**Background**
Badminton clubs and coaches drill strokes by having someone feed shuttles by hand, which is uneven and takes a player off the court. They need a shuttlecock launcher machine that stands across the net and throws feather shuttles by itself. We expect to sell 800 a year at a middle price: cost counts, but reliable feeding counts more.

**Goals**
- Throw at 20 to 120 km/h, one shuttle a second at the fastest. An occasional extra pause of a second is acceptable.
- Hold at least 150 shuttles.
- Aim under power from 15° down to 30° up, and over at least 25° from side to side.
- Launch from 1.7 m or lower, with at least 600 mm of height adjustment. One person adjusts the loaded machine with no more than 50 N at the hand, and it must not drop when let go.
- Let the player start and stop it from the far baseline.

**Constraints**
- Feather shuttles to the laws of the game: cork 26 mm, skirt 66 mm, length 88 mm, 5 g.
- At its lowest setting, under 2.6 m overall. On the floor, within a circle of 1.8 m.
- At most 32 kg empty. It comes apart into loads of at most 20 kg, and the stand folds.
- It rolls across the court and stays put in use. Fully loaded at full height, it stands on a slope of 8°.
- 230 V mains through a standard detachable cord, rated 230 W, and three hours of play away from a socket.
- An emergency stop that works even if the electronics fail, within reach of a standing adult at every height.
- Dry indoor halls with feather dust.

**Design reasoning**

**Where 150 shuttles go**

Nested shuttles add about 24 mm each, so one stack of 150 is 88 + 149 × 24 = 3,664 mm tall. That breaks the height limit by itself. Eight tubes need 19 each, or 520 mm. Six tubes would need 25 each and stand 144 mm taller, on a machine that is already top-heavy. I take eight clear 80 mm tubes on a 127 mm radius, between two moulded discs 345 mm across. Each tube holds 23, so 184 in all, weighing 0.92 kg.

The carousel sits on a square pin and lifts off. Two 6802 bearings 34 mm apart carry its weight and tilting moment, and an Oldham coupling passes only torque. Turning about 4 kg at 130 mm up to 10 rpm in 0.2 s takes 0.35 N m. The motor gives 1 N m.

**Throwing**

A sprung arm could supply the 2.8 J of a 120 km/h shot, but it must be rewound every second, and each speed needs another preload. Two wheels turning against each other change speed electrically. At 150 mm and 6,000 rpm the rim runs at 47 m/s, or 170 km/h, which leaves room for slip. Their axes are 172 mm apart, so the gap of 22 mm squeezes a 26 mm cork by about 4 mm. Each wheel has an 80 W motor, while the shots take about 3 W between them. The rest covers air drag and changes of speed.

**Aiming the throw, not the hopper**

Tilting the whole head would lean the stacks at 30° and stop them falling straight. The loaded carousel, with its centre 0.48 m above the axis and 0.13 m behind it, would alone ask about 14 N m. So only a cradle with wheels, motors and seat tilts, about an axis through the waiting cork. It weighs about 4.5 kg with its centre some 90 mm from the axis, at most 4 N m. A 1 N m worm gear motor on a 152:18 sector gives 1 × 8.44 × 0.9 = 7.6 N m at 42°/s. Range is -18° to +35°.

For pan, the head turns on two 6809 bearings round a socket on the mast. A 1.8 N m motor walks round a fixed 72-tooth sector and gives 1.8 × 4 × 0.9 = 6.5 N m at 45°/s. Starting the head, about 0.35 kg m², in 0.2 s needs 1.4 N m. The 33° sweep covers the 5.18 m singles width from 8.8 m away. Worms hold both axes without current.

**Getting one skirt past the others**

Each stack hangs by its lowest skirt in a 48 mm throat of twelve soft petals. They must carry 1.1 N and let one 66 mm skirt through at an estimated 4 to 8 N. A crank with a 50 mm throw drives an acetal carriage down two posts. Two sprung jaws close 4 mm above the cork, pull the shuttle through and drop it on the seat. The connecting rod leans one way going up and the other going down, so its nose opens the jaws only on the way up, and no second actuator is needed. A chain from the same crank turns a finger that pushes the cork into the wheels.

With guide friction the pull may reach 16 N for a moment. The crank gives 0.65 / 0.05 = 13 N rated and 26 N at peak, so a stiff shuttle briefly uses the motor's overload.

**Height by hand**

A clamped telescopic tube would leave the user holding 210 N when the clamp opens. A gas spring balances one load only, and taking off the carousel upsets it by 40 N. I use a rack in the mast, a 40-tooth pinion, and a worm with a 12-tooth wheel. One crank turn lifts π × 80 / 12 = 21 mm. Greased, I expect 1.9 N m at the worm. Its lead angle of 4.8° should hold the load, but that margin depends on the grease. So an enclosed friction brake of 1 N m sits on the crank shaft, between gear case and crank arm: on any grease the load turns the crank with at most 210 × 0.021 / (2π) = 0.7 N m. With the brake, lifting takes (1.9 + 1) / 0.142 = 20 N at the grip's 142 mm radius. A star knob locks the mast. The worm slips on a tolerance ring at 6 N m, before a hard pull can damage gears or stops.

The inner mast is 35 mm aluminium and slides in 42 × 1.5 mm steel tube. It must resist pan torque as well as bending, so beside the rack's groove it has a closed cell.

Three 32 × 1.2 mm steel legs spread the castors 1,220 mm apart. On the 8° slope a leg that points downhill carries about 165 N of the 285 N, acting 274 mm beyond its brace. On a section modulus of 862 mm³ that is 52 MPa, low for S235. Raising the brace collar folds the legs once the head is off.

**Making 800 a year**

Most of the structure is laser-cut and bent: steel where gears and pivots need stiffness (base, 3 mm forks, pan bracket), 2 mm aluminium for the frames. Spring pins set the forks and the left frame, so play in the screw holes doesn't reach the tilt gears. Moulds are kept for shapes that sheet can't give or that repeat: covers, guards, discs, throat rings and treads. The leg hub is a gravity die casting, with draft in its leg slots. The mast earns an extrusion die, since its groove and cell run its full length. Shafts, housings and pinions are turned, and the teeth of pinions and sectors are hobbed. Motors, crank brake, bearings, castors, chain, sensors, supply and battery are bought.

**Power, cables and the stop**

Supply, battery and board ride on the head, so everything pans together. Apart from the detachable mains cord, only the two wheel leads cross a moving joint, each in a free bow under the cradle. The 350 W supply gives 14.6 A; all six drives at their own limits would take 2 × 4.5 + 4 × 1.25 + 0.3 = 14.3 A, a thin margin and far more than 230 W at the socket. So the controller caps drives and control at 8 A together. Each gear motor that runs gets its 1.25 A first, and the wheels share the rest, at least 8 - 5 - 0.3 = 2.7 A. A latching button drops the motor relay directly and puts each wheel on its own brake resistor.

**Building and servicing it**

The stand is built first: rack into mast, mast into tube, then gear case and legs. On the base go the pan drive, forks, feed and cradle, then frames, deck, rear panel and covers. The head drops onto the mast and takes one lock screw; the carousel goes on last. Four screws open either side cover, with the supply on the right and the board on the left.

**Check against the brief**

- Speed 20 to 120 km/h: to be tested; the rim reaches 170 km/h.
- One shot a second: met within a tube, at an estimated 0.7 s. Changing tube adds about 45 / 60 + 0.2 = 0.95 s, so that gap is 1.65 s, within the 2 s allowed.
- 150 shuttles: met, 184.
- Elevation and pan: met, -18° to +35° for -15° to +30°, and 33° for 25°.
- Launch height: met, 1,525 mm at the lowest with level aim (limit 1,700), and 700 mm of travel (at least 600).
- Hand force: met by estimate, 20 N of the 50 N allowed. Holding when let go: met by estimate, since the brake's 1 N m exceeds the 0.7 N m that the load would put on the crank if the worm had no friction at all.
- Control from the baseline: a Bluetooth remote does it; range to be tested.
- Shuttle sizes: the throat, seat and wheel gap are set for them; feeding to be tested.
- Height under 2.6 m at the lowest: met, 2,285 mm.
- Floor circle of 1.8 m: met, 1.63 m over the ends of the legs, which reach past the castors.
- Mass: I planned 26 kg, and the pieces add up to about 28 kg. The heaviest load, the head, is about 15 kg. Both limits, 32 and 20 kg, are met if weighing agrees. The stand folds: met.
- Rolling: met, three castors rated 40 kg each carry 29 kg. Parking: their brakes must hold 285 × sin 8° = 40 N on the slope; to be tested.
- Slope of 8°: met by estimate. With 8 kg at 0.7 m, 17 kg at 2.2 m and 4 kg at 2.7 m, the centre lies 1.86 m up. The tipping edge is 0.33 m out with castors turned inward, which gives 10.1°. The cradle's forward overhang takes about half a degree off that.
- Mains and cord: met, 230 V through a C14 inlet.
- 230 W: not shown yet, though the cap aims at it. Without it, wheels, feed and control would take 9.5 A × 24 V = 228 W before the supply's losses, and all drives at rated load 271 W. At 8 A and an assumed efficiency of 85 % the socket gives 8 × 24 / 0.85 = 226 W; in return the wheels change speed more slowly. Below 83.5 % it would pass 230 W, so the supply's efficiency at 192 W has to be measured and the cap lowered if need be.
- Three hours: 250 Wh lasts 3.1 h at an average of 80 W, but that average is assumed and cells fade with age; to be tested. If the measured draw leaves no reserve, the battery must grow.
- Emergency stop: it needs no electronics, but reach is missed. The button rides with the head from 1.6 to 2.3 m, too high for many adults at the top. That is the price of a stand without wiring, so before release the stand must get some: a second latching button on the gear case, about 1.2 m up, in series with the first, on a lead that follows lift and pan and unplugs when the head comes off. That lead has still to be worked out: from the button to the head's base it spans 0.15 m at the lowest and 0.85 m at the top, nearly six times as much, and a coiled lead stretches only about four times.
- Dust: covers and shielded bearings; to be tested.
- Price: not costed; parts and tooling must be priced for 800 a year before release.

The model doesn't yet have the one change due before release: the second stop button with its lead.

design.py (build123d, millimetres) builds the pieces and their assembly, and ends with product, the parts list, where each made piece names the folder of its shop programs. Its other words: bodies: what moves as one, the first standing still; joins: how the copies of a body hold; joints: a tree, each at 0 in the pose drawn; after: joints that move first; holds_by: the pair that keeps a setting, or hand, or load; loose: taken away before the rest moves; stops: copies that meet at the end of a range; loops: pins that close a linkage; couples: gears, screws, belts and cables; followers: pushed along until they touch; springs: their two ends; cables: drawn only; order: each copy with the way it comes from, and how far; show: about six seconds of the product at work; comes_out: pulls right out; yearly: how many are made in a year; spec: the ratings, loads, sizes and flows of such a product; drives: what moves each axis; tools: tool points with their payload. Part 1 of 4:

FILE: design.py
import math
from collections import namedtuple
from functools import cache

from build123d import *


HEIGHT = 2600
BASE_SIDE = 1220

# Sheet and plate
THIN, SHEET, THICK, PLATE = 1.5, 2, 3, 4
PITCH = {3: 0.5, 4: 0.7, 5: 0.8, 6: 1, 8: 1.25, 10: 1.5}  # ISO metric coarse
CLEAR = {3: 3.4, 4: 4.5, 5: 5.5, 6: 6.6, 8: 9, 10: 11}
SNUG = {4: 4.2, 6: 6.2, 8: 8.2}  # drilled pivots, and holes that a screw passes closely
CLINCH = {3: 4.2, 4: 5.4}  # holes for self-clinching nuts and standoffs
EDGE, MOUTH = 0.5, 0.4  # lead-in chamfers: turned, and countersunk
PLAY, PRESS = 0.1, 0.01
PRESSURE_ANGLE = 20
BACKLASH = 0.15

# Tripod
OUTER_D, OUTER_WALL, OUTER_FOOT, OUTER_TOP = 42, 1.5, 316, 1327
HUB_Z, HUB_H, HUB_REACH, HUB_W, HUB_DOME = 607, 74, 58, 45, 24
HUB_SLOT, HUB_ROOF, HUB_FLOOR, HUB_BORE, HUB_DRAFT = 32.4, 53, 26.5, 42.5, 1
HUB_SCREW_Z, HUB_SCREW_L, HUB_SCREW_TIP, HUB_SCREW_SEAT = 630, 10, 1.5, 4  # the cone points seat in holes of the mast
HUB_SCREW_R = OUTER_D / 2 + HUB_SCREW_L - (HUB_SCREW_SEAT - HUB_SCREW_TIP) / 2
LEG_D, LEG_WALL, LEG_L, LEG_TAIL, LEG_ANGLE = 32, 1.2, 935, 12, 36
LEG_R, LEG_Z = 47, 638  # the leg's pivot
BRACE_Z, BRACE_H, BRACE_R, BRACE_BOLT_L, WASHER_T = 345, 14, 37, 40, 1.6
COLLAR_H, COLLAR_REACH, COLLAR_BORE, COLLAR_BOSS = 15, 46, 42.8, 32
FOLD = 202.6  # the collar's travel, until the legs lie against it
CASTOR_R = BASE_SIDE / math.sqrt(3)
CASTOR_H, CASTOR_D, CASTOR_W, CASTOR_TRAIL = 70, 50, 18, 20
BRACKET_H, BRACKET_IN, BRACKET_OUT = 34, 18, 84
STOP_PIN_D, STOP_PIN_L, COLLAR_STUD, LIFT_STUD = 5, 55, 16, 40
STOP_PIN_Z = BRACE_Z - (COLLAR_H + STOP_PIN_D) / 2
BRACE_ON_LEG = (LEG_Z - BRACE_Z) / math.sin(math.radians(LEG_ANGLE))
BRACE_L = LEG_R + BRACE_ON_LEG * math.cos(math.radians(LEG_ANGLE)) - BRACE_R

# Lift
INNER_D, INNER_WALL, INNER_WEB, INNER_FOOT = 35, 5, 1, 675  # a closed extrusion; its hollow ends at the web behind the rack
LIFT_DOWN, LIFT_UP = 315, 385
SLEEVE_L, SLEEVE_LIP, SLEEVE_BORE, SLEEVE_D = 80, 3, 35.3, 38.8  # the outer mast is cold-drawn tube, EN 10305-2, with a bore of 39 +-0.15 and no weld bead
PLUG_D, PLUG_L, PLUG_SCREW = 38.6, 12, (6.5, 10.8)
MAST_PIN_D, MAST_PIN_L = 6, 32  # the lift's end stops lie 1.5 under the mast's face
BOX_LEFT, BOX_RIGHT, BOX_FRONT, BOX_BACK, BOX_Z, BOX_H = -52, 102, -36, 54, 1105, 169
BLOCK_T, BLOCK_LEFT, BLOCK_RIGHT, BLOCK_FRONT = 15, -33, 33, -26
BLOCK_SCREWS_X, BLOCK_COVER_Y, CASE_TIE_Y = (-26, 26), 24, 15
KEY_W, KEY_X = 8, (13, 25)
CRANK_Y, CRANK_Z, SHAFT_D, SHAFT_PIN, GEAR_PIN = 28, 1133, 10, 3, 4
WORM_M, WORM_D, WORM_L, WORM_HUB = 2.5, 30, 30, 20  # left hand, one start
SLIP_D, SLIP_L, SLIP_SPRING = 11.5, 12, 0.06  # greased, lifting takes 1.9 N m here and 1 N m for the brake; the worm slips on this ring at 6 N m, and spares gears and stops
WORM_SPACER_D, WORM_SPACER_WALL, WORM_SPACER_SEAT = 12, 0.8, 10
CRANK_FLOAT = 0.5  # each way, for the bent case's tolerance; the head's weight keeps the worm on its right bush
BRAKE_D, BRAKE_L, BRAKE_FLANGE, BRAKE_HOLES = 30, 18, 4, 40  # its 1 N m holds the crank on any grease; the load turns it with at most 0.7 N m
BRAKE_HUB_D, BRAKE_HUB_Z, BRAKE_COLLAR, BRAKE_SCREW, BRAKE_SCREW_L = 18, (2, 19, 27), 21, 23, 6  # the hub floats with the shaft
WHEEL_TEETH, WHEEL_SHIFT, WHEEL_FACE, WHEEL_HUB = 12, 0.3, 14, 20
LIFT_M, LIFT_TEETH, LIFT_FACE, RACK_W, RACK_PITCH_X, RACK_BACK, RACK_END, RACK_PLAY = 2, 40, 6, 10, 10, 4, 12, 0.2
SLOT_W, WINDOW_W, WINDOW_L = 8.2, 10, 70
BUSH_D, BUSH_L, BUSH_FLANGE, BUSH_T = 16, 8, 22, 3
ARM_X, ARM_WIDE, ARM_NARROW, ARM_TOP, ARM_L, ARM_T = 131, 33, 9, 12, 170, 15
GRIP_R, GRIP_D, GRIP_L, GRIP_WALL, GRIP_PLAY = 142, 12, 80, 1.9, 0.6
REMOTE_SIZE, REMOTE_AT, HOLDER_H, HOLDER_TAB, HOLDER_HOLES = (40, 120, 16), (76, 1126), 30, 16, 20  # the hand remote hangs behind the gear case
JOURNAL_D = SHAFT_D - 0.04
WORM_LEAD = math.pi * WORM_M
WORM_ANGLE = math.degrees(math.atan(WORM_M / WORM_D))
LIFT_X = RACK_PITCH_X + LIFT_M * LIFT_TEETH / 2
LIFT_Z = CRANK_Z + WORM_D / 2 + WORM_M * (WHEEL_TEETH / 2 + WHEEL_SHIFT) + 0.25
KEY_Z = (BOX_Z + THIN + BLOCK_T / 2, BOX_Z + BOX_H - THIN - BLOCK_T / 2)
RACK_Z = (-LIFT_UP - 16, LIFT_DOWN + 16)  # from the pinion's axis
MAST_PINS = (KEY_Z[0] - LIFT_UP - (BLOCK_T + MAST_PIN_D) / 2, KEY_Z[1] + LIFT_DOWN + (BLOCK_T + MAST_PIN_D) / 2)  # they meet the keys; the lower one holds the rack too
RACK_FOOT = MAST_PINS[0] - RACK_END - LIFT_Z
ARM_SLOPE = math.degrees(math.atan((ARM_WIDE - ARM_NARROW) / ARM_L))
WORM_END = BOX_RIGHT - PLATE - BUSH_T - LIFT_X - PLAY  # its hub bears on the right bush
PINION_HUB_END = -BLOCK_FRONT - BUSH_T - PLAY
WHEEL_HUB_END = BOX_BACK - PLATE - BUSH_T - CRANK_Y - PLAY
CRANK_CLIP_X = BOX_LEFT + PLATE + BUSH_T + CRANK_FLOAT  # the clip lies between the left bush and the worm's spacer
WORM_SPACER_X = (CRANK_CLIP_X + 1 + CRANK_FLOAT, LIFT_X - WORM_L / 2 + WORM_SPACER_SEAT)
PINION_PIN, WHEEL_PIN, ARM_PIN = 13, 13, 16  # from each piece's origin

# Head: heights count from the underside of its base
HEAD_Z = 1664
BASE_X, BASE_FRONT, BASE_BACK, BASE_LIP, BASE_SIDE_H, BASE_HOLE = 114, -112, 121, 26, 34, 54
FOOT_X, FOOT_Y, FOOT_GAP, FOOT_D, FOOT_H = 84, (-100, 104), 8, 30, 25  # off the mast, the loaded head stands on a slope of 12 degrees
FRAME_X, FRAME_FRONT, FRAME_BACK, SHOULDER = 62, -90, 122, 304
TOWER_FRONT, TOWER_BACK, DECK_H, FLANGE = -68, 72, 366, 18
CHEEK_LOW, CHEEK_CORNER, CHEEK_TOP = 150, 246, 290
FRAME_FOOT, FRAME_REAR, PAN_MOTOR_NOTCH = (-52, 42), (20, 228), 21  # the flanges' spans in y and in height
FRAME_WINDOWS, TOWER_WINDOW = {1: ((-25, 80), (60, 190)), -1: ((-5, 120), (28, 225))}, ((-50, 292), (50, 345))  # corners
FOOT_SCREW_X, FOOT_SCREW_Y, FLANGE_SCREW_X, DECK_SCREW_Y, PANEL_SCREW_H = 75, (-40, 30), 51, (-52, 56), (32, 215)
STANDOFF_L, EYE_Y, EYE_HOLES, INLET_HOLES, INLET_FLANGE = 50, -56, 20, 40, 3
CLIP_Y, CLIP_H, CLIP_R, CLIP_TAB = -78, 30, 6.6, 13  # both wheel leads, on the left frame
LEAD_CLIP_R, LEAD_CLIP_TAB, CRADLE_LEAD, BASE_LEAD = 3.6, 10, (53, 4), (22, -102)  # one wheel lead, under the cradle and across the base
LOCATOR_D, FORK_PIN_X, FORK_PIN_Y, FRAME_PIN_Y = 3, 34, (-80, -52), (-28, 18)  # spring pins, which set the tilt gears' centres and the posts
COVER_WALL, COVER_X, COVER_FRONT, COVER_BACK, COVER_TOP, COVER_R, DRAFT = 2.5, 116.5, -86, 124, 306, 10, 1
COVER_TOWER_X, COVER_TOWER_TOP, COVER_SLOPE = 70, 374, 22
COVER_SCREW_Y, COVER_SCREW_H = (-55, 95), (25, 263)
VENT_W, VENT_L, VENT_PITCH, VENT_X, VENT_H = 8, 30, 12.5, -52, 254
SIDE_VENT_W, SIDE_VENT_L, SIDE_VENT_PITCH, SIDE_VENT_H, SIDE_VENTS = 4, 40, 11, (75, 215), 9
GROMMET_D = 25
GROMMETS = {1: [(101, 66)], -1: [(101, 66), (-58, 118), (20, 272), (-58, CLIP_H)]}  # y and height, right and left
SUPPLY_Y, SUPPLY_H, SUPPLY_SIZE, SUPPLY_HOLES = 17, 135, (215, 115, 30), (150, 50)
BATTERY_Y, BATTERY_H, BATTERY_SIZE, BATTERY_HOLES = 73, 168, (75, 135, 70), (50, 148)
BOARD_Y, BOARD_H, BOARD_SIZE, BOARD_HOLES, BOARD_T, BOARD_GAP = 45, 172, (130, 140), (120, 130), 1.6, 14
PLUGS = {  # on the board: across and up
    "right wheel": (54, -48), "right brake": (54, -31), "left wheel": (54, -11), "left brake": (54, 6), "feed": (54, 22), "feed sensor": (54, 39), "tilt sensor": (54, 52),
    "tilt": (22, -61), "pan": (-2, -61), "pan sensor": (-24, -61),
    "supply": (-58, -36), "battery": (-58, -50), "switch": (-58, 14), "stop": (-58, 28), "carousel": (8, 59), "index sensor": (24, 59), "eye": (36, 59),
}
PLUG_H, XH_PITCH, VH_PITCH = 12, 2.5, 3.96  # JST
RESISTOR_Y, RESISTOR_H, RESISTOR_SIZE, RESISTOR_HOLES, RESISTOR_L = -52, (178, 220), (27, 14, 15), (18.3, 19.8), 50  # the wheels' brake resistors
INLET, ROCKER, JACK, STOP = (16, 72), (27, 150), (27, 182), (26, 262)  # x and height on the rear panel
PANEL_EARTH, FRAME_EARTH = (-22, 74), (96, 30)  # x or y, and height

# Pan
SOCKET_D, SOCKET_BORE, SOCKET_LOW, SOCKET_TOP, MAST_TOP = 50, 35.3, -16, 66, 58
PAN_BEARING = (45, 58, 7)
HOUSING_D, HOUSING_FLANGE, HOUSING_FLANGE_T, HOUSING_TOP, HOUSING_PCD = 65, 88, 7, 65, 77
AIM_M, PINION_TEETH, PAN_TEETH, TILT_TEETH = 1.5, 18, 72, 152
PINION_HUB, PINION_HUB_L, PINION_FACE, PINION_SCREW, PINION_GAP = 20, 18, 8, 8, 4
PAN_HALF, PAN_FAN, PAN_PCD, PAN_MOTOR_H, PAN_SENSOR_R, LOCK_H = 16.5, 42, 28, 42, 47, -8
PAN_SPIGOT, PAN_RING, PAN_STOP, PAN_TAB_W, PAN_TAB_Y, PAN_WINDOW = 16, 77, 20, 14, 36, (34.5, 41.5)  # the bracket's tab meets the ends of the sector's window
PAN_BRACKET_X, PAN_BRACKET_BACK, PAN_BRACKET_SCREW_X, PAN_BRACKET_SCREW_Y = (-44, 22), 96, (-34, 12), 110
PAN_Y = AIM_M * (PAN_TEETH + PINION_TEETH) / 2

# Tilt; the cradle's sizes count from the tilt axis
TUBE_R = 127
TILT_Y, TILT_H, TILT_POSE, TILT_RANGE = -TUBE_R, 176, 7, (-18, 35)
TILT_PINION_ANGLE, TILT_FAN = 35, 35  # behind the plumb line; half the toothed arc
FORK_X, FORK_FOOT, FORK_TOP, FORK_SCREW_X, FORK_SCREW_Y = 24, (-84, -48), 197, 41, (-76, -56)
LUG_X, LUG_T, LUG_Y, LUG_TOP, LUG_SCREWS_Y, LUG_BUSH = 28.1, 8, (-11, 26), 29, (-3, 18), 8
SECTOR_FRONT, SECTOR_TOP, SECTOR_SCREW_Y, SECTOR_SCREW_Z, SECTOR_PIN = 11.5, 26, 18, (-12, 11), (11, 21)
TILT_STOP, TILT_STOP_R, TILT_STOP_D, TILT_STOP_L = 38, 82, 8, 16  # at this elevation the sector's front edge meets a screw on the left fork
SEAT_SLOT, SEAT_FRONT, SEAT_BACK, SEAT_REAR, SEAT_GAP = 36, -50, 8, 30, 24
SEAT_NECK, SEAT_NECK_Y = 34, (-13, -27)  # the slot narrows, so the skirt must climb to leave
WHEEL_X, WHEEL_Y, WHEEL_D, WHEEL_H, TREAD, RIM, WHEEL_FLOOR = 86, -70, 150, 48, 5, 2.5, 3  # the gap of 22 squeezes a cork by 3 to 6
WHEEL_BOSS, WHEEL_BOSS_H, WHEEL_BORE, WHEEL_KEY = 22, 6, 10, 3
TREAD_RIB, RIVET_D, RIVETS, RIVET_H = 8.5, 6, 12, (14, 36)  # the tread runs through holes in the rim into ribs inside it
CRADLE_TOP, CRADLE_R, CRADLE_LIP, CRADLE_NOTCH, FINGER_SLOT = -30, 92, 24, -52, -120
GUARD_R, GUARD_H, GUARD_WALL, GUARD_FOOT, GUARD_SCREW_R, GUARD_SCREWS = 81.5, 58, 4, 2.5, 86.5, (-70, 0, 70)
MOTOR_D, MOTOR_L, MOTOR_PILOT, MOTOR_PCD = 70, 105, 25, 50
TILT_CENTRES = AIM_M * (TILT_TEETH + PINION_TEETH) / 2
TILT_PINION = (TILT_Y + TILT_CENTRES * math.sin(math.radians(TILT_PINION_ANGLE)), TILT_H - TILT_CENTRES * math.cos(math.radians(TILT_PINION_ANGLE)))
TILT_SENSOR = (-31, 136)  # y and height

# Shuttle, to the laws of the game
CORK_D, CORK_L, NECK_D, SKIRT_D, SKIRT_L, NESTED = 26, 25, 21, 66, 63, 24
FEATHERS, QUILL_GAPS = 16, ((2, 11), (13, 20))
CORK_H = 316  # the lowest cork's tip
STACKS = {"Full stack": 17, "Front stack": 14, "Short stack": 13}

# Feed
FEED_Y, FEED_H, THROW, ROD_L, ROD_T, ROD_W, ROD_NOSE, ROD_EYE = -38, 147, 50, 134, 8, 10, 22, 6.1
ARM_PLATE, FEED_ARM_X, FINGER_R, FINGER_POSE, FINGER_SHAFT_D, ARM_HUB, SPROCKET_SCREW = 6, 4.5, 82, 48, 8, 9, 4.5  # at full elevation the finger pushes 8 past the wheels' bite
FINGER_HOOK, FINGER_THROAT, FINGER_NOSE, FINGER_W = 21, (30, 45), 71, 9  # its hollow passes under the cork, so the nose pushes from behind at every elevation
CHAIN_PITCH, CHAIN_LINKS, SPROCKET_TEETH, CHAIN_X, CHAIN_SLOPE = 6.35, 48, 13, 15, 13.5  # ISO 606 04C
POST_X, POST_Y, POST_D, POST_SLOT = 34, -26, 8, 8.4  # the right post guides the carriage; the left one runs in an open slot
CARRIAGE_W, CARRIAGE_Y, CARRIAGE_H, CARRIAGE_SLOT = 88, (-68, -17), 36, -56
JAW_X, JAW_Y, JAW_GRIP, JAW_STOP_Y, JAW_SPRING, JAW_EYE = 20, -46, 22, -62, (18, -80), 5.05
JAW_CLEAR, JAW_POSE = 4, 1.3  # the jaws close on the feathers' stems this far over the cork, this many degrees off their stop
SPRING_WIRE, SPRING_D, SPRING_COILS, SPRING_FREE, SPRING_TENSION = 0.6, 7.5, 32, 27, 0.8  # close wound, with its initial tension in N
CHAIN_CENTRES = (CHAIN_LINKS - SPROCKET_TEETH) * CHAIN_PITCH / 2
FINGER = (FEED_Y - CHAIN_CENTRES * math.cos(math.radians(CHAIN_SLOPE)), FEED_H - CHAIN_CENTRES * math.sin(math.radians(CHAIN_SLOPE)))
WRIST_H = FEED_H + THROW + ROD_L
JAW_H = CORK_H + CORK_L + JAW_CLEAR
FEED_SENSOR_H = FEED_H + 30
FINGER_CLIP, FINGER_SEAT = FORK_X + THICK + 1 + PLAY, 16 - PRESS  # bearing F688

# Carousel
TUBES, TUBE_D, TUBE_WALL, OUTLET_D, THROAT_D = 8, 80, 1, 74, 48
DISC_D, DISC_H, DISC_RIM, DISC_WEB, DISC_WALL, DISC_COLLAR = 345, 381, 10, 3, 2, 4
RING_T, RING_DROP, RING_SLITS, RING_SLIT_W, RING_ROOT = 1.5, 12, 12, 1, 34.5
RING_SLEEVE, RING_DRAFT = 9, 0.5  # a sleeve through the outlet, inside the disc's rim, keeps the flange from twisting when the tube has end play
CORE_D, CORE_WALL, CORE_PLAY, TIE_D, TIE_R = 160, 1.5, 1.2, 7, 120
CUP_D, CUP_FLANGE, CUP_FLANGE_T, CUP_H, CUP_DROP, CUP_PCD, CUP_BEARING = 30, 60, 4, 7, 32, 48, (15, 24, 5)
PIN_SQUARE, PIN_SQUARE_PLAY, PIN_COLLAR, PIN_SQUARE_L, PIN_STUB, PIN_STUB_L, PIN_FLAT = 12, 0.04, 18, 28, 8, 12, 3
COUPLING_D, COUPLING_L, COUPLING_HUB, COUPLING_H, COUPLING_SCREW = 25, 28, 11, 303, 5
TURN_MOTOR_H, TURN_BRACKET_X, TURN_BRACKET_TOP, TURN_BRACKET_SCREW = 298, 19, 330, (11, 320)
SPIDER_ARM, SPIDER_TIP, INDEX_R, INDEX_ANGLE = 26, 11, 62, 121  # the index sensor sees the edge of one arm at each tube
DRIVE_HUB_D, DRIVE_HUB_FLANGE, DRIVE_HUB_PCD = 28, 70, 58
PIN_SEAT = DECK_H + SHEET + CUP_H
TIE_L = HEIGHT - HEAD_Z - DISC_H - 2 * DISC_RIM

# Worm gear motors; end: from the shaft to the gearbox's end; along, across: between its holes
Motor = namedtuple("Motor", "length width height end can can_l shaft shaft_l flat boss along across thread")
LARGE_MOTOR = Motor(length=58, width=40, height=33, end=18, can=31.5, can_l=52, shaft=8, shaft_l=22, flat=7, boss=13, along=48, across=30, thread=4)
SMALL_MOTOR = Motor(length=46, width=32, height=25, end=14.5, can=24.4, can_l=31, shaft=6, shaft_l=14, flat=5.5, boss=10, along=33, across=18, thread=3)
MOTOR_SEAT = LARGE_MOTOR.boss + 0.05  # the pan and tilt motors are centred by their bosses

UP, DOWN, RIGHT, LEFT, BACK, FRONT = (0, 0, 1), (0, 0, -1), (1, 0, 0), (-1, 0, 0), (0, 1, 0), (0, -1, 0)
ON, UNDER = (Align.CENTER, Align.CENTER, Align.MIN), (Align.CENTER, Align.CENTER, Align.MAX)
SIDES = (1, -1)


def at(x, y, z, way=UP, across=None):
    """A place whose z points along way."""
    return Location(Plane((x, y, z), x_dir=across or (BACK if way[0] else RIGHT), z_dir=way))


def polar(r, angle):
    return r * math.cos(math.radians(angle)), r * math.sin(math.radians(angle))


def grid(along, across, z=0):
    """The corners of a rectangle about the origin."""
    return [Pos(i * along / 2, j * across / 2, z) for i in SIDES for j in SIDES]


def circle(d, count, start=0):
    """Places on a pitch circle."""
    return [Pos(*polar(d / 2, start + k * 360 / count)) for k in range(count)]


def motor_holes(motor, gap=0):
    return [Pos(motor.end - motor.length / 2, 0) * p for p in grid(motor.along, motor.across, gap)]


# Where the links lie
HEAD = Pos(0, 0, HEAD_Z)
CRADLE = HEAD * Pos(0, TILT_Y, TILT_H) * Rot(-TILT_POSE, 0, 0)
SPOKES = [Rot(0, 0, a) for a in (-90, 30, 150)]  # x runs out along each leg
LEG = Pos(LEG_R, 0, LEG_Z) * Rot(0, LEG_ANGLE, 0)
WORM = at(LIFT_X, CRANK_Y, CRANK_Z, RIGHT, UP)
CRANK_BRAKE = at(BOX_RIGHT, CRANK_Y, CRANK_Z, RIGHT, UP)
LIFT_PINION = at(LIFT_X, 0, LIFT_Z, FRONT)
WORM_WHEEL = at(LIFT_X, CRANK_Y, LIFT_Z, BACK)
GRIP = at(ARM_WIDE - (ARM_TOP + GRIP_R) * math.tan(math.radians(ARM_SLOPE)), 0, -GRIP_R) * Rot(0, 90 + ARM_SLOPE, 0)  # on the crank arm
ARM = Pos(ARM_X, CRANK_Y, CRANK_Z)
HOLDER = at(REMOTE_AT[0], BOX_BACK, REMOTE_AT[1], BACK, LEFT)
PAN_MOTOR = at(0, PAN_Y, PAN_MOTOR_H)
TILT_MOTOR = at(-FRAME_X - SHEET, *TILT_PINION, RIGHT, FRONT)
FEED_MOTOR = at(FORK_X + THICK, FEED_Y, FEED_H, LEFT, UP)
TURN_MOTOR = at(0, 0, TURN_MOTOR_H, UP, FRONT)
PAN_PINION = Pos(0, 0, PINION_GAP) * Rot(0, 0, 180)  # on the motor
TILT_PINION_TURN = Pos(0, 0, PINION_GAP) * Rot(0, 0, TILT_PINION_ANGLE - 90 + 180 / PINION_TEETH)
TILT_SECTOR = at(-LUG_X - LUG_T, 0, 0, LEFT, (0, *polar(1, TILT_PINION_ANGLE + TILT_POSE - 90)))
FEED_CRANK = at(FEED_ARM_X, FEED_Y, FEED_H, RIGHT, UP)
FINGER_AXIS = at(0, *FINGER, RIGHT, (0, *polar(1, 90 - FINGER_POSE)))
WHEELS = [Pos(s * WHEEL_X, WHEEL_Y, 0) * Rot(0, 0, 90 - s * 90) for s in SIDES]
SUPPLY = at(FRAME_X + SHEET, SUPPLY_Y, SUPPLY_H, RIGHT, DOWN)
BATTERY = at(-FRAME_X, BATTERY_Y, BATTERY_H, RIGHT)
BOARD = at(-FRAME_X - SHEET - BOARD_GAP, BOARD_Y, BOARD_H, LEFT, FRONT)
PANEL = FRAME_BACK + SHEET
DECK_BACK = TOWER_BACK + 3
SPIDER_H = DISC_H + DISC_RIM - DISC_WEB - PLATE
TUBE_PLACES = [Rot(0, 0, k * 360 / TUBES) * Pos(0, -TUBE_R) for k in range(TUBES)]
TIE_PLACES = [Rot(0, 0, (k + 0.5) * 360 / TUBES) * Pos(0, -TIE_R) for k in range(TUBES)]
LOWER_DISC = Pos(0, 0, DISC_H + DISC_RIM)
UPPER_DISC = Pos(0, 0, DISC_H + DISC_RIM + TIE_L) * Rot(180, 0, 0)

# Where the screws' heads bear; the holes of both pieces follow from these
HUB_SCREWS = [s * Rot(0, 0, 60) * at(HUB_SCREW_R, 0, HUB_SCREW_Z, RIGHT) for s in SPOKES]
BLOCK_SCREWS = [at(-HUB_SCREW_R, 0, z, LEFT) for z in KEY_Z]
KEY_SCREW = at(BLOCK_RIGHT, 0, 0, RIGHT)  # on a block
PLUG_SCREWS = [at(PLUG_SCREW[0], s * PLUG_SCREW[1], -PLUG_L, DOWN) for s in SIDES]  # from the inner mast's foot
HOLDER_SCREWS = [at(s * HOLDER_HOLES / 2, -HOLDER_TAB / 2, SHEET) for s in SIDES]  # on the holder
BRAKE_SCREWS = [p * Pos(0, 0, BRAKE_FLANGE) for p in circle(BRAKE_HOLES, 2)]  # on the crank's brake
CASE_SCREWS = [at(x, BOX_BACK, z, BACK) for z in KEY_Z for x in BLOCK_SCREWS_X]
PLATE_SCREWS = [at(x, BLOCK_FRONT - PLATE, z, FRONT) for z in KEY_Z for x in BLOCK_SCREWS_X]
LID_SCREWS = [at(x, BLOCK_COVER_Y, z, way) for z, way in ((BOX_Z + BOX_H, UP), (BOX_Z, DOWN)) for x in BLOCK_SCREWS_X]
CASE_TIES = [at(x, CASE_TIE_Y, KEY_Z[0], way) for x, way in ((BOX_RIGHT, RIGHT), (BOX_LEFT, LEFT))]  # they take the worm's thrust off the case's walls
CASE_TIE_L = (BOX_RIGHT - PLATE - BLOCK_RIGHT, BLOCK_LEFT - BOX_LEFT - PLATE)
HOUSING_SCREWS = [p * at(0, 0, 0, DOWN) for p in circle(HOUSING_PCD, 6)]
PAN_SECTOR_SCREWS = [p * Pos(0, 0, SOCKET_TOP + PLATE) for p in circle(PAN_PCD, 3, 90)]
PAN_BRACKET_SCREWS = [at(x, PAN_BRACKET_SCREW_Y, 0, DOWN) for x in PAN_BRACKET_SCREW_X]
FORK_SCREWS = [at(s * FORK_SCREW_X, y, 0, DOWN) for s in SIDES for y in FORK_SCREW_Y]
FRAME_SCREWS = [at(s * FOOT_SCREW_X, y, 0, DOWN) for s in SIDES for y in FOOT_SCREW_Y]
FEET = [at(s * FOOT_X, y, -FOOT_GAP) for s in SIDES for y in FOOT_Y]
COVER_SCREWS = {s: [at(s * COVER_X, y, h, (s, 0, 0)) for h in COVER_SCREW_H for y in COVER_SCREW_Y] for s in SIDES}
DECK_SCREWS = [at(s * FLANGE_SCREW_X, y, DECK_H + SHEET) for s in SIDES for y in DECK_SCREW_Y]
POST_TOPS = [at(s * POST_X, POST_Y, DECK_H + SHEET) for s in SIDES]
POST_FEET = [at(s * POST_X, POST_Y, FORK_TOP - THICK, DOWN) for s in SIDES]
PANEL_SCREWS = [at(s * FLANGE_SCREW_X, PANEL, h, BACK) for s in SIDES for h in PANEL_SCREW_H]
INLET_SCREWS = [at(INLET[0] + s * INLET_HOLES / 2, PANEL + INLET_FLANGE, INLET[1], BACK) for s in SIDES]
SUPPLY_TAPS = [p * at(0, 0, 0, DOWN) for p in grid(*SUPPLY_HOLES)]
SUPPLY_SCREWS = [SUPPLY * p * Pos(0, 0, SHEET) for p in SUPPLY_TAPS]
BATTERY_SCREWS = [BATTERY * p for p in grid(*BATTERY_HOLES, THICK)]
BOARD_SCREWS = [BOARD * p for p in grid(*BOARD_HOLES, BOARD_T)]
CLIP_SCREW = at(THIN - FRAME_X, CLIP_Y, CLIP_H - CLIP_TAB, RIGHT)
BASE_CLIP_SCREWS = [at(s * BASE_LEAD[0], BASE_LEAD[1] + LEAD_CLIP_TAB, SHEET + THIN, UP, LEFT) for s in SIDES]
CRADLE_CLIP_SCREWS = [at(s * (CRADLE_LEAD[0] + LEAD_CLIP_TAB), CRADLE_LEAD[1], CRADLE_TOP - PLATE - THIN, DOWN, (0, -s, 0)) for s in SIDES]
RESISTORS = [at(-FRAME_X - SHEET, RESISTOR_Y, h, LEFT, FRONT) for h in RESISTOR_H]
RESISTOR_FEET = [Pos(s * RESISTOR_HOLES[0] / 2, s * RESISTOR_HOLES[1] / 2, SHEET) for s in SIDES]
RESISTOR_SCREWS = [r * p for r in RESISTORS for p in RESISTOR_FEET]
FORK_PINS = [at(s * FORK_PIN_X, y, 0, DOWN) for s in SIDES for y in FORK_PIN_Y]
FRAME_PINS = [at(-FOOT_SCREW_X, y, 0, DOWN) for y in FRAME_PIN_Y]
SECTOR_PINS = [at(-LUG_X - LUG_T - PLATE, SECTOR_PIN[0], s * SECTOR_PIN[1], LEFT) for s in SIDES]
TILT_STOP_SCREW = Pos(0, TILT_Y, TILT_H) * Rot(-TILT_STOP, 0, 0) * at(-FORK_X - THICK, SECTOR_FRONT - TILT_STOP_D / 2, -TILT_STOP_R, LEFT)
CUP_SCREWS = [p * Pos(0, 0, DECK_H + SHEET + CUP_FLANGE_T) for p in circle(CUP_PCD, 4, 45)]
TURN_BRACKET_SCREWS = [at(s * TURN_BRACKET_SCREW[0], DECK_BACK, TURN_BRACKET_SCREW[1], BACK) for s in SIDES]
COUPLING_TAPS = [at(0, -COUPLING_D / 2, z, FRONT) for z in (COUPLING_SCREW, COUPLING_L - COUPLING_SCREW)]
EYE_SCREWS = [p * Pos(0, EYE_Y, DECK_H + SHEET) for p in circle(EYE_HOLES, 2)]
LUG_SCREWS = [at(s * (LUG_X + LUG_T / 2), y, CRADLE_TOP - PLATE, DOWN) for s in SIDES for y in LUG_SCREWS_Y]
SEAT_SCREWS = [at(s * (LUG_X + LUG_T / 2), y, LUG_TOP + SHEET) for s in SIDES for y in LUG_SCREWS_Y]
TILT_SECTOR_SCREWS = [at(-LUG_X - LUG_T - PLATE, SECTOR_SCREW_Y, z, LEFT) for z in SECTOR_SCREW_Z]
MOTOR_TAPS = circle(MOTOR_PCD, 4, 45)
MOTOR_SCREWS = [w * p * Pos(0, 0, CRADLE_TOP) for w in WHEELS for p in MOTOR_TAPS]
GUARD_HOLES = [at(*polar(GUARD_SCREW_R, a), GUARD_FOOT) for a in GUARD_SCREWS]
DRIVE_HUB_HOLES = circle(DRIVE_HUB_PCD, 4, 45)
PAN_SENSOR = at(*polar(PAN_SENSOR_R, 90 + PAN_FAN - 4), SOCKET_TOP - 1.5)
TILT_SENSOR_TIP = at(-LUG_X - LUG_T - PLATE - 1.5, *TILT_SENSOR, RIGHT)
FEED_SENSOR = at(FEED_ARM_X + ARM_PLATE + 1.5, FEED_Y, FEED_SENSOR_H, LEFT)
INDEX_SENSOR = at(*polar(INDEX_R, INDEX_ANGLE), SPIDER_H - 1.5)
EARTH_STUDS = [at(PANEL_EARTH[0], PANEL, PANEL_EARTH[1], FRONT, DOWN), at(FRAME_X + SHEET, *FRAME_EARTH, LEFT, FRONT)]


def behind(screws, grip):
    """Where the nuts of these screws stand."""
    return [p * at(0, 0, -grip, DOWN) for p in screws]


def frame_nuts(s):
    flanges = [p for p in FRAME_SCREWS + DECK_SCREWS + PANEL_SCREWS if s * p.position.X > 0]
    fittings = behind(BATTERY_SCREWS, THICK + SHEET) + behind([CLIP_SCREW], THIN + SHEET) if s < 0 else []
    return behind(flanges, 2 * SHEET) + behind(COVER_SCREWS[s][2:], COVER_X - FRAME_X) + fittings


# The self-clinching nuts in each sheet, by thread
CLINCHED = {
    4: {"Base": behind(COVER_SCREWS[1][:2] + COVER_SCREWS[-1][:2], COVER_WALL + SHEET) + behind(BASE_CLIP_SCREWS, THIN + SHEET),
        "Carousel bracket": behind(TURN_BRACKET_SCREWS, 2 * SHEET), "Deck": behind(CUP_SCREWS, CUP_FLANGE_T + SHEET), "Pan bracket": behind(PAN_BRACKET_SCREWS, SHEET + THICK),
        "Right fork": behind(FORK_SCREWS[:2], SHEET + THICK), "Left fork": behind(FORK_SCREWS[2:], SHEET + THICK), "Right frame": frame_nuts(1), "Left frame": frame_nuts(-1)},
    3: {"Left frame": behind(RESISTOR_SCREWS, 2 * SHEET), "Rear panel": behind(INLET_SCREWS, INLET_FLANGE + SHEET)},
}
BOARD_POSTS = [p * Pos(0, 0, -BOARD_T - BOARD_GAP - SHEET) for p in BOARD_SCREWS]


# Features that many pieces share
def outline(*corners):
    """A face through the corners, each rounded by its third number."""
    with BuildSketch(mode=Mode.PRIVATE) as sketch:
        Polygon(*[c[:2] for c in corners], align=None)
        for corner in corners:
            if len(corner) > 2:
                fillet(sketch.vertices().sort_by_distance((*corner[:2], 0))[0], corner[2])
    return sketch.sketch


def wall(plane, thickness, *corners):
    """A flat wall of that outline on the plane."""
    extrude(plane * outline(*corners), amount=thickness, dir=plane.z_dir)


def bend(start, end, first, second, thickness):
    """A right-angle bend about the line from start to end, between two directions; its inside radius is the thickness."""
    run = Vector(end) - Vector(start)
    normal = Vector(first).cross(Vector(second))
    with BuildSketch(Plane(start, x_dir=first, z_dir=normal), mode=Mode.PRIVATE) as quarter:
        Circle(2 * thickness)
        Circle(thickness, mode=Mode.SUBTRACT)
        Rectangle(2 * thickness, 2 * thickness, align=Align.MIN, mode=Mode.INTERSECT)
    extrude(quarter.sketch, amount=run.length, dir=run.normalized())


def turned(profile, mode=Mode.ADD):
    """A body of revolution about z, from (radius, z) corners."""
    revolve(Plane.XZ * outline(*profile), Axis.Z, mode=mode)


def drill(places, d, depth):
    with Locations(*places):
        Cylinder(d / 2, depth, align=UNDER, mode=Mode.SUBTRACT)


def seat(places, d, depth):
    """Reamed holes with a lead-in."""
    with Locations(*places):
        CounterSinkHole(d / 2, d / 2 + MOUTH, depth, counter_sink_angle=90)


def tap(places, m, depth):
    """Blind threads, drilled three pitches deeper."""
    drill(places, m, depth)
    drill(places, m - PITCH[m], depth + 3 * PITCH[m])


def tooth_gap(module, teeth, shift=0):
    """One involute gap, centred on x."""
    alpha, r = math.radians(PRESSURE_ANGLE), module * teeth / 2
    base, root, tip = r * math.cos(alpha), r - module * (1.25 - shift), r + module * (1.3 + shift)

    def flank(radius, side):
        a = math.acos(min(1, base / radius))
        half = (math.pi / 2 - 2 * shift * math.tan(alpha) + BACKLASH / module) / teeth - math.tan(alpha) + alpha + math.tan(a) - a
        return polar(radius, side * math.degrees(half))

    low = max(base, root + 0.1)
    with BuildSketch(mode=Mode.PRIVATE) as gap:
        with BuildLine():
            for s in SIDES:
                ThreePointArc(flank(low, s), flank((low + tip) / 2, s), flank(tip, s))
            Polyline(flank(low, 1), flank(root, 1), flank(root, -1), flank(low, -1))
            Polyline(flank(tip, 1), (tip + module, 0), flank(tip, -1))
        make_face()
    return gap.sketch


def teeth(module, count, z, face, fan=180):
    """Spur teeth from z up, all round or over fan degrees to each side of x."""
    angles = [k * 360 / count for k in range(-count // 2, count // 2) if abs(k * 360 / count) < fan - 180 / count or fan == 180]
    with BuildSketch(Plane.XY.offset(z), mode=Mode.PRIVATE) as gaps:
        with Locations(*[Rot(0, 0, a) for a in angles]):
            add(tooth_gap(module, count))
    extrude(gaps.sketch, amount=face, mode=Mode.SUBTRACT)


def tube(d, thickness, length):
    with BuildPart() as piece:
        Cylinder(d / 2, length, align=ON)
        Cylinder(d / 2 - thickness, length, align=ON, mode=Mode.SUBTRACT)
    return piece.part


def profile(outside, inside=()):
    """The corners of a turned piece: up its outside, then down its bore or its axis."""
    top = [] if inside and inside[0][1] == outside[-1][1] else [(0, outside[-1][1])]
    bottom = [] if inside and inside[-1][1] == outside[0][1] else [(0, outside[0][1])]
    return [*outside, *top, *inside, *bottom]


def step(d, z0, z1, low=0, high=0):
    """One diameter of an outside, chamfered by low and high at its ends."""
    return [*([(d / 2 - low, z0)] if low else []), (d / 2, z0 + low), (d / 2, z1 - high), *([(d / 2 - high, z1)] if high else [])]


def bore(d, z1, z0, high=0, low=0):
    """One diameter of a bore, from the top down."""
    return [*([(d / 2 + high, z1)] if high else []), (d / 2, z1 - high), (d / 2, z0 + low), *([(d / 2 + low, z0)] if low else [])]


def mast_slot(z, length, width):
    """An upright slot in the right side of a tube."""
    with BuildSketch(Plane.YZ, mode=Mode.PRIVATE) as slot:
        with Locations((0, z)):
            SlotOverall(length, width, rotation=90)
    extrude(slot.sketch, amount=OUTER_D, mode=Mode.SUBTRACT)


# Tripod
def make_outer_mast():
    with BuildPart() as mast:
        with Locations((0, 0, OUTER_FOOT)):
            add(tube(OUTER_D, OUTER_WALL, OUTER_TOP - OUTER_FOOT))
        mast_slot(LIFT_Z, WINDOW_L, WINDOW_W)  # the pinion reaches the rack here
        for z in KEY_Z:
            mast_slot(z, BLOCK_T + SLOT_W, SLOT_W)
        drill(HUB_SCREWS + BLOCK_SCREWS, HUB_SCREW_SEAT, HUB_SCREW_R)
        drill([at(0, OUTER_D / 2, KEY_Z[1], BACK)], CLEAR[6], OUTER_D / 2)
        drill([at(0, OUTER_D / 2, STOP_PIN_Z, BACK)], STOP_PIN_D, OUTER_D)
    return mast.part


def hub_plan(z):
    """The hub's three lobes at a height, less the draft."""
    less = z * math.tan(math.radians(HUB_DRAFT))
    half, reach = HUB_W / 2 - less, HUB_REACH - less
    lobe = [(reach, -half, 6 - less), (reach, half, 6 - less), (half / math.sqrt(3), half, 25 + less)]
    return Pos(0, 0, z) * outline(*[(*tuple((s * Pos(x, y)).position)[:2], r) for s in SPOKES for x, y, r in lobe])


def hub_slot(z):
    more = (HUB_ROOF - z) * math.tan(math.radians(HUB_DRAFT))
    half, floor = HUB_SLOT / 2 + more, HUB_FLOOR - more
    return Pos(0, 0, z) * outline((floor, -half, 3 + more), (2 * HUB_REACH, -half), (2 * HUB_REACH, half), (floor, half, 3 + more))


def hub_body():
    with BuildPart(mode=Mode.PRIVATE) as body:
        loft([hub_plan(0), hub_plan(HUB_H)], ruled=True)
        turned([(0, 0), (HUB_REACH + 4, 0), (HUB_REACH + 4, HUB_H, HUB_DOME), (0, HUB_H)], Mode.INTERSECT)
    return body.part


def hub_casting():
    with BuildPart() as hub:
        add(hub_body())
        with BuildPart(mode=Mode.PRIVATE) as slot:
            loft([hub_slot(0), hub_slot(HUB_ROOF)], ruled=True)
            fillet([e for e in slot.faces().sort_by(Axis.Z)[-1].edges() if e.center().X < 1.9 * HUB_REACH], 2)
        with Locations(*SPOKES):
            add(slot.part, mode=Mode.SUBTRACT)
    return hub.part


HUB_PIVOTS = [s * at(LEG_R, HUB_W / 2, LEG_Z - HUB_Z, BACK) for s in SPOKES]


def make_leg_hub():
    with BuildPart() as hub:
        add(hub_casting())
        turned([(0, HUB_H), *bore(HUB_BORE, HUB_H, 0, EDGE), (0, 0)], Mode.SUBTRACT)
        drill(HUB_PIVOTS, SNUG[8], HUB_W)
        drill([Pos(0, 0, -HUB_Z) * p * Pos(0, 0, 1) for p in HUB_SCREWS], 6, 12)
    return hub.part


def make_leg():
    with BuildPart() as leg:
        with Locations(at(-LEG_TAIL, 0, 0, RIGHT)):
            add(tube(LEG_D, LEG_WALL, LEG_TAIL + LEG_L))
        drill([at(0, LEG_D / 2, 0, BACK)], SNUG[8], LEG_D)
        drill([at(BRACE_ON_LEG, LEG_D / 2, 0, BACK)], SNUG[6], LEG_D)
    return leg.part


def make_castor_bracket():
    """A trough under the leg's end, closed toward the mast; its slanted edges are welded to the tube."""
    half, angle = LEG_D / 2, math.radians(LEG_ANGLE)
    drop = (math.sqrt(half**2 - (half - SHEET) ** 2) + 0.03) / math.cos(angle)
    seam = LEG_Z - CASTOR_H - drop - (CASTOR_R - LEG_R) * math.tan(angle)  # its height over the stem
    flat = half - 2 * SHEET
    with BuildPart() as bracket:
        wall(Plane.XY, SHEET, (-BRACKET_IN, -flat), (BRACKET_OUT, -flat), (BRACKET_OUT, flat), (-BRACKET_IN, flat))
        for s in SIDES:
            bend((-BRACKET_IN, s * flat, 2 * SHEET), (BRACKET_OUT, s * flat, 2 * SHEET), DOWN, (0, s, 0), SHEET)
            wall(Plane.XZ.offset(s * (half - SHEET / 2) - SHEET / 2), SHEET, (-BRACKET_IN, 2 * SHEET), (BRACKET_OUT, 2 * SHEET), (BRACKET_OUT, seam - BRACKET_OUT * math.tan(angle)), ((seam - BRACKET_H) / math.tan(angle), BRACKET_H), (-BRACKET_IN, BRACKET_H, 3))
        bend((-BRACKET_IN, 1 - flat, 2 * SHEET), (-BRACKET_IN, flat - 1, 2 * SHEET), DOWN, LEFT, SHEET)
        wall(Plane.YZ.offset(-BRACKET_IN - 2 * SHEET), SHEET, (1 - flat, 2 * SHEET), (flat - 1, 2 * SHEET), (flat - 1, BRACKET_H, 2), (1 - flat, BRACKET_H, 2))
        drill([at(0, 0, SHEET)], 10.2, SHEET)
    return bracket.part


def make_brace():
    with BuildPart() as brace:
        with BuildSketch():
            SlotCenterToCenter(BRACE_L, BRACE_H)
            with Locations((-BRACE_L / 2, 0), (BRACE_L / 2, 0)):
                Circle(6.3 / 2, mode=Mode.SUBTRACT)
        extrude(amount=SHEET)
    return brace.part


def make_brace_collar():
    with BuildPart() as collar:
        with BuildSketch():
            Circle(OUTER_D / 2 + 6)
            with Locations(*SPOKES):
                add(outline((0, -LEG_D / 2), (COLLAR_REACH, -LEG_D / 2, 2), (COLLAR_REACH, LEG_D / 2, 2), (0, LEG_D / 2)))
            add(outline((-9, 0), (9, 0), (9, COLLAR_BOSS, 2), (-9, COLLAR_BOSS, 2)))
            Circle(COLLAR_BORE / 2, mode=Mode.SUBTRACT)
        extrude(amount=COLLAR_H / 2, both=True)
        drill([s * at(BRACE_R, LEG_D / 2, 0, BACK) for s in SPOKES], SNUG[6], LEG_D)
        drill([at(0, COLLAR_BOSS, 0, BACK)], 6, COLLAR_BOSS)
    return collar.part


# Lift
def mast_section():
    """A closed cell takes the pan drive's torque; beside it a T groove holds the rack and guides the keys."""
    half, back, front = RACK_W / 2 + RACK_PLAY, RACK_BACK - PLAY, RACK_PITCH_X + LIFT_M + RACK_PLAY
    with BuildSketch(mode=Mode.PRIVATE) as hollow:
        Circle(INNER_D / 2 - INNER_WALL)
        split(bisect_by=Plane.YZ.offset(INNER_WEB), keep=Keep.BOTTOM)
        fillet(hollow.vertices().group_by(Axis.X)[-1], 1)
    with BuildSketch(mode=Mode.PRIVATE) as section:
        Circle(INNER_D / 2)
        add(hollow.sketch, mode=Mode.SUBTRACT)
        add(outline((back, -half), (front, -half), (front, -SLOT_W / 2), (INNER_D, -SLOT_W / 2), (INNER_D, SLOT_W / 2), (front, SLOT_W / 2), (front, half), (back, half)), mode=Mode.SUBTRACT)
    return section.sketch


def make_inner_mast():
    with BuildPart() as mast:
        extrude(Pos(0, 0, INNER_FOOT) * mast_section(), amount=HEAD_Z + MAST_TOP - INNER_FOOT)
        drill([at(INNER_D / 2, 0, z, RIGHT) for z in MAST_PINS], MAST_PIN_D, INNER_D)
        tap([Pos(0, 0, INNER_FOOT + PLUG_L) * p for p in PLUG_SCREWS], 4, 10)
        drill([HEAD * at(-INNER_D / 2, 0, LOCK_H, LEFT)], SNUG[8], INNER_D / 2)  # the head's lock screw passes here and clamps the web
    return mast.part


def make_mast_key():
    """Screwed into a block, it runs in the inner mast's groove."""
    with BuildPart() as key:
        with Locations((sum(KEY_X) / 2, 0)):
            Box(KEY_X[1] - KEY_X[0], KEY_W, BLOCK_T)
        drill([KEY_SCREW], 5, BLOCK_RIGHT)
    return key.part


RACK_GAPS = [(k + 0.5) * math.pi * LIFT_M for k in range(math.floor(RACK_Z[0] / math.pi / LIFT_M), math.ceil(RACK_Z[1] / math.pi / LIFT_M))]


def make_rack():
    half, slope = math.pi * LIFT_M / 4 + BACKLASH / 2, math.tan(math.radians(PRESSURE_ANGLE))
    deep, clear = 1.25 * LIFT_M, RACK_PITCH_X + 2 * LIFT_M
    comb = [(RACK_PITCH_X + x, z + s * (half + x * slope)) for z in RACK_GAPS for x, s in ((deep, -1), (-deep, -1), (-deep, 1), (deep, 1))]
    with BuildPart() as rack:
        with Locations((RACK_BACK, 0, RACK_FOOT)):
            Box(RACK_PITCH_X + LIFT_M - RACK_BACK, RACK_W, RACK_Z[1] - RACK_FOOT, align=(Align.MIN, Align.CENTER, Align.MIN))
        drill([at(RACK_BACK, 0, RACK_FOOT + RACK_END, LEFT)], MAST_PIN_D, RACK_W)
        extrude(Plane.XZ * outline(*comb, (clear, comb[-1][1]), (clear, comb[0][1])), amount=RACK_W, both=True, mode=Mode.SUBTRACT)
    return rack.part


SLEEVE = ([*step(SLEEVE_D, -SLEEVE_L, 0, EDGE), *step(OUTER_D, 0, SLEEVE_LIP, 0, EDGE)], bore(SLEEVE_BORE, SLEEVE_LIP, -SLEEVE_L, EDGE, EDGE))


def make_mast_sleeve():
    with BuildPart() as sleeve:
        turned(profile(*SLEEVE))
        mast_slot(KEY_Z[1] - OUTER_TOP, BLOCK_T + SLOT_W, SLOT_W)
        drill([at(0, OUTER_D / 2, KEY_Z[1] - OUTER_TOP, BACK)], CLEAR[6], OUTER_D / 2)
    return sleeve.part


PLUG = (step(PLUG_D, -PLUG_L, 0, 1, EDGE), [])


def make_mast_plug():
    with BuildPart() as plug:
        turned(profile(*PLUG))
        drill(PLUG_SCREWS, SNUG[4], PLUG_L)
    return plug.part


def block_blank():
    back = BOX_BACK - PLATE
    with BuildPart() as block:
        with BuildSketch():
            add(outline((BLOCK_LEFT, BLOCK_FRONT, 2), (BLOCK_RIGHT, BLOCK_FRONT, 2), (BLOCK_RIGHT, back, 2), (BLOCK_LEFT, back, 2)))
            Circle(HUB_BORE / 2, mode=Mode.SUBTRACT)
        extrude(amount=BLOCK_T / 2, both=True)
    return block.part

def make_mast_block():
    """Clamps the gear case to the outer mast and carries a key."""
    back = BOX_BACK - PLATE
    with BuildPart() as block:
        add(block_blank())
        Box(KEY_X[1], KEY_W, BLOCK_T, align=(Align.MIN, Align.CENTER, Align.CENTER), mode=Mode.SUBTRACT)
        drill([KEY_SCREW], CLEAR[5], BLOCK_RIGHT)
        drill([at(BLOCK_LEFT, 0, 0, LEFT)], 6, BLOCK_RIGHT)
        drill([at(0, back, 0, BACK)], 6, back)
        tap([at(x, y, 0, way) for x in BLOCK_SCREWS_X for y, way in ((back, BACK), (BLOCK_FRONT, FRONT))], 5, 10)
        tap([at(x, CASE_TIE_Y, 0, way) for x, way in ((BLOCK_RIGHT, RIGHT), (BLOCK_LEFT, LEFT))], 5, 12)
        drill([at(x, BLOCK_COVER_Y, BLOCK_T / 2) for x in BLOCK_SCREWS_X], 4, BLOCK_T)
    return block.part


def make_gear_case():
    low, high, corner = BOX_Z + THIN, BOX_Z + BOX_H - THIN, BOX_BACK - 2 * PLATE
    left, right, front = BOX_LEFT + 2 * PLATE, BOX_RIGHT - 2 * PLATE, BOX_FRONT + THIN + 0.3
    with BuildPart() as case:
        wall(Plane.XZ.offset(-BOX_BACK), PLATE, (left, low), (right, low), (right, high), (left, high))
        for x, way, side in ((left, LEFT, BOX_LEFT), (right, RIGHT, BOX_RIGHT - PLATE)):
            bend((x, corner, low), (x, corner, high), BACK, way, PLATE)
            wall(Plane.YZ.offset(side), PLATE, (front, low, 2), (corner, low), (corner, high), (front, high, 2))
        drill(CASE_SCREWS + CASE_TIES, CLEAR[5], PLATE)
        drill([at(0, BOX_BACK, KEY_Z[1], BACK)], CLEAR[6], PLATE)
        drill([HOLDER * p for p in HOLDER_SCREWS], 4, SHEET + PLATE)
        drill([CRANK_BRAKE * p for p in BRAKE_SCREWS], 4, BRAKE_FLANGE + PLATE)
        seat([at(LIFT_X, BOX_BACK - PLATE, LIFT_Z, FRONT)], BUSH_D, PLATE)
        drill([at(BOX_RIGHT, CRANK_Y, CRANK_Z, RIGHT)], BUSH_D, BOX_RIGHT - BOX_LEFT)
    return case.part


def make_gear_plate():
    """Carries the pinion shaft's front bush."""
    low, high = KEY_Z[0] - 6.5, KEY_Z[1] + 6.5
    with BuildPart() as plate:
        wall(Plane.XZ.offset(-BLOCK_FRONT), PLATE, (BLOCK_LEFT - 1, low, 2), (BLOCK_RIGHT + 2, low, 2), (LIFT_X + 18, LIFT_Z - 10, 10), (LIFT_X + 18, LIFT_Z + 10, 10), (BLOCK_RIGHT + 2, high, 2), (BLOCK_LEFT - 1, high, 2), (BLOCK_LEFT - 1, high - 16, 2), (8, high - 30, 10), (8, low + 30, 10), (BLOCK_LEFT - 1, low + 16, 2))
        drill(PLATE_SCREWS, CLEAR[5], PLATE)
        seat([at(LIFT_X, BLOCK_FRONT, LIFT_Z, BACK)], BUSH_D, PLATE)
    return plate.part


def make_gear_cover():
    corner, half = BOX_FRONT + 2 * THIN, OUTER_D / 2 + 0.4
    low, high = BOX_Z + 2 * THIN, BOX_Z + BOX_H - 2 * THIN
    with BuildPart() as cover:
        wall(Plane.XZ.offset(-BOX_FRONT - THIN), THIN, (BOX_LEFT, low), (BOX_RIGHT, low), (BOX_RIGHT, high), (BOX_LEFT, high))
        for z, way, level in ((low, DOWN, BOX_Z), (high, UP, BOX_Z + BOX_H - THIN)):
            bend((BOX_LEFT, corner, z), (BOX_RIGHT, corner, z), FRONT, way, THIN)
            wall(Plane.XY.offset(level), THIN, (BOX_LEFT, corner), (BOX_RIGHT, corner), (BOX_RIGHT, BOX_BACK, 2 * PLATE), (BOX_LEFT, BOX_BACK, 2 * PLATE))
        with BuildSketch(Plane.XY.offset(BOX_Z)):  # slides on past the mast
            Circle(half)
            add(outline((-half, 0), (half, 0), (half, BOX_BACK), (-half, BOX_BACK)))
        extrude(amount=BOX_H, mode=Mode.SUBTRACT)
        drill(LID_SCREWS, CLEAR[4], THIN)
    return cover.part


WORM_BLANK = ([*step(WORM_D + 2 * WORM_M, -WORM_L / 2, WORM_L / 2, 1, 1), *step(WORM_HUB, WORM_L / 2, WORM_END, 0, EDGE)], [*bore(SLIP_D, WORM_END, WORM_END - SLIP_L - 1, EDGE), *bore(SHAFT_D, WORM_END - SLIP_L - 1, WORM_SPACER_SEAT - WORM_L / 2), *bore(WORM_SPACER_D + PLAY, WORM_SPACER_SEAT - WORM_L / 2, -WORM_L / 2, 0, EDGE)])
WORM_ROOT = WORM_D / 2 - 1.25 * WORM_M
WORM_TIP = WORM_LEAD / 2 + BACKLASH - 2.5 * WORM_M * math.tan(math.radians(PRESSURE_ANGLE))  # the groove's width at its root


def make_worm():
    top, start = WORM_D / 2 + 1.2 * WORM_M, -2.5 * WORM_LEAD
    wide = WORM_TIP / 2 + (top - WORM_ROOT) * math.tan(math.radians(PRESSURE_ANGLE))
    section = Plane.XZ * outline((WORM_ROOT, -WORM_TIP / 2), (top, -wide), (top, wide), (WORM_ROOT, WORM_TIP / 2))
    groove = Solid.sweep(section.face(), Edge.make_helix(WORM_LEAD, WORM_LEAD, WORM_D / 2, lefthand=True), is_frenet=True)
    with BuildPart() as worm:
        turned(profile(*WORM_BLANK))
        for k in range(5):
            add(Pos(0, 0, start + k * WORM_LEAD) * groove, mode=Mode.SUBTRACT)
    return worm.part


def make_worm_spacer():
    return tube(WORM_SPACER_D, WORM_SPACER_WALL, WORM_SPACER_X[1] - WORM_SPACER_X[0])


WORM_WHEEL_BLANK = ([*step(WORM_M * (WHEEL_TEETH + 2 + 2 * WHEEL_SHIFT), -WHEEL_FACE / 2, WHEEL_FACE / 2), *step(WHEEL_HUB, WHEEL_FACE / 2, WHEEL_HUB_END, 0, EDGE)], bore(SHAFT_D, WHEEL_HUB_END, -WHEEL_FACE / 2, EDGE, EDGE))


def make_worm_wheel():
    twist = -math.degrees(WHEEL_FACE * math.tan(math.radians(WORM_ANGLE)) / (WORM_M * WHEEL_TEETH / 2))
    gap = Solid.extrude_linear_with_rotation((Pos(0, 0, -WHEEL_FACE / 2) * Rot(0, 0, -twist / 2) * tooth_gap(WORM_M, WHEEL_TEETH, WHEEL_SHIFT)).face(), (0, 0, 0), (0, 0, WHEEL_FACE), twist)
    with BuildPart() as wheel:
        turned(profile(*WORM_WHEEL_BLANK))
        with PolarLocations(0, WHEEL_TEETH):
            add(gap, mode=Mode.SUBTRACT)
        drill([at(WHEEL_HUB / 2, 0, WHEEL_PIN, RIGHT)], GEAR_PIN, WHEEL_HUB)
    return wheel.part


LIFT_PINION_BLANK = ([*step(LIFT_M * (LIFT_TEETH + 2), -LIFT_FACE / 2, LIFT_FACE / 2), *step(WHEEL_HUB, LIFT_FACE / 2, PINION_HUB_END, 0, EDGE)], bore(SHAFT_D, PINION_HUB_END, -LIFT_FACE / 2, EDGE, EDGE))


def make_lift_pinion():
    with BuildPart() as pinion:
        turned(profile(*LIFT_PINION_BLANK))
        teeth(LIFT_M, LIFT_TEETH, -LIFT_FACE / 2, LIFT_FACE)
        drill([at(WHEEL_HUB / 2, 0, PINION_PIN, RIGHT)], GEAR_PIN, WHEEL_HUB)
    return pinion.part


PINION_SHAFT = (step(JOURNAL_D, -BOX_BACK - 1, -BLOCK_FRONT + PLATE + 1, EDGE, EDGE), [])
PINION_SHAFT_PINS = [at(SHAFT_D / 2, 0, z, RIGHT) for z in (PINION_PIN, -CRANK_Y - WHEEL_PIN)]


def make_pinion_shaft():
    with BuildPart() as shaft:
        turned(profile(*PINION_SHAFT))
        drill(PINION_SHAFT_PINS, GEAR_PIN, SHAFT_D)
    return shaft.part


CRANK_SHAFT = (step(JOURNAL_D, BOX_LEFT - 1 - LIFT_X, ARM_X + ARM_WIDE - 4 - LIFT_X, EDGE, EDGE), [])
CRANK_GROOVE = (8, CRANK_CLIP_X - LIFT_X, 1.05)  # DIN 6799 8: diameter, place, width


def groove(d, z, width):
    turned([(d / 2, z), (d, z), (d, z + width), (d / 2, z + width)], Mode.SUBTRACT)


def make_crank_shaft():
    with BuildPart() as shaft:
        turned(profile(*CRANK_SHAFT))
        groove(*CRANK_GROOVE)
        with Locations((BRAKE_COLLAR / 2 - BRAKE_SCREW_L, 0, BOX_RIGHT + BRAKE_SCREW - LIFT_X)):  # a flat for the brake hub's screw
            Box(SHAFT_D, SHAFT_D, 6, align=(Align.MIN, Align.CENTER, Align.CENTER), mode=Mode.SUBTRACT)
        drill([at(0, SHAFT_D / 2, ARM_X + ARM_PIN - LIFT_X, BACK)], SHAFT_PIN, SHAFT_D)
    return shaft.part


def make_crank_arm():
    with BuildPart() as arm:
        wall(Plane.XZ.offset(-ARM_T / 2), ARM_T, (0, ARM_TOP, 2), (0, ARM_TOP - ARM_L, 2), (ARM_NARROW, ARM_TOP - ARM_L, 2), (ARM_WIDE, ARM_TOP, 2))
        seat([at(0, 0, 0, LEFT)], SHAFT_D, ARM_WIDE)
        drill([at(ARM_PIN, ARM_T / 2, 0, BACK)], SHAFT_PIN, ARM_T)
        drill([GRIP], 6, ARM_WIDE)
    return arm.part


def make_crank_grip():
    return tube(GRIP_D, GRIP_WALL, GRIP_L - GRIP_PLAY)
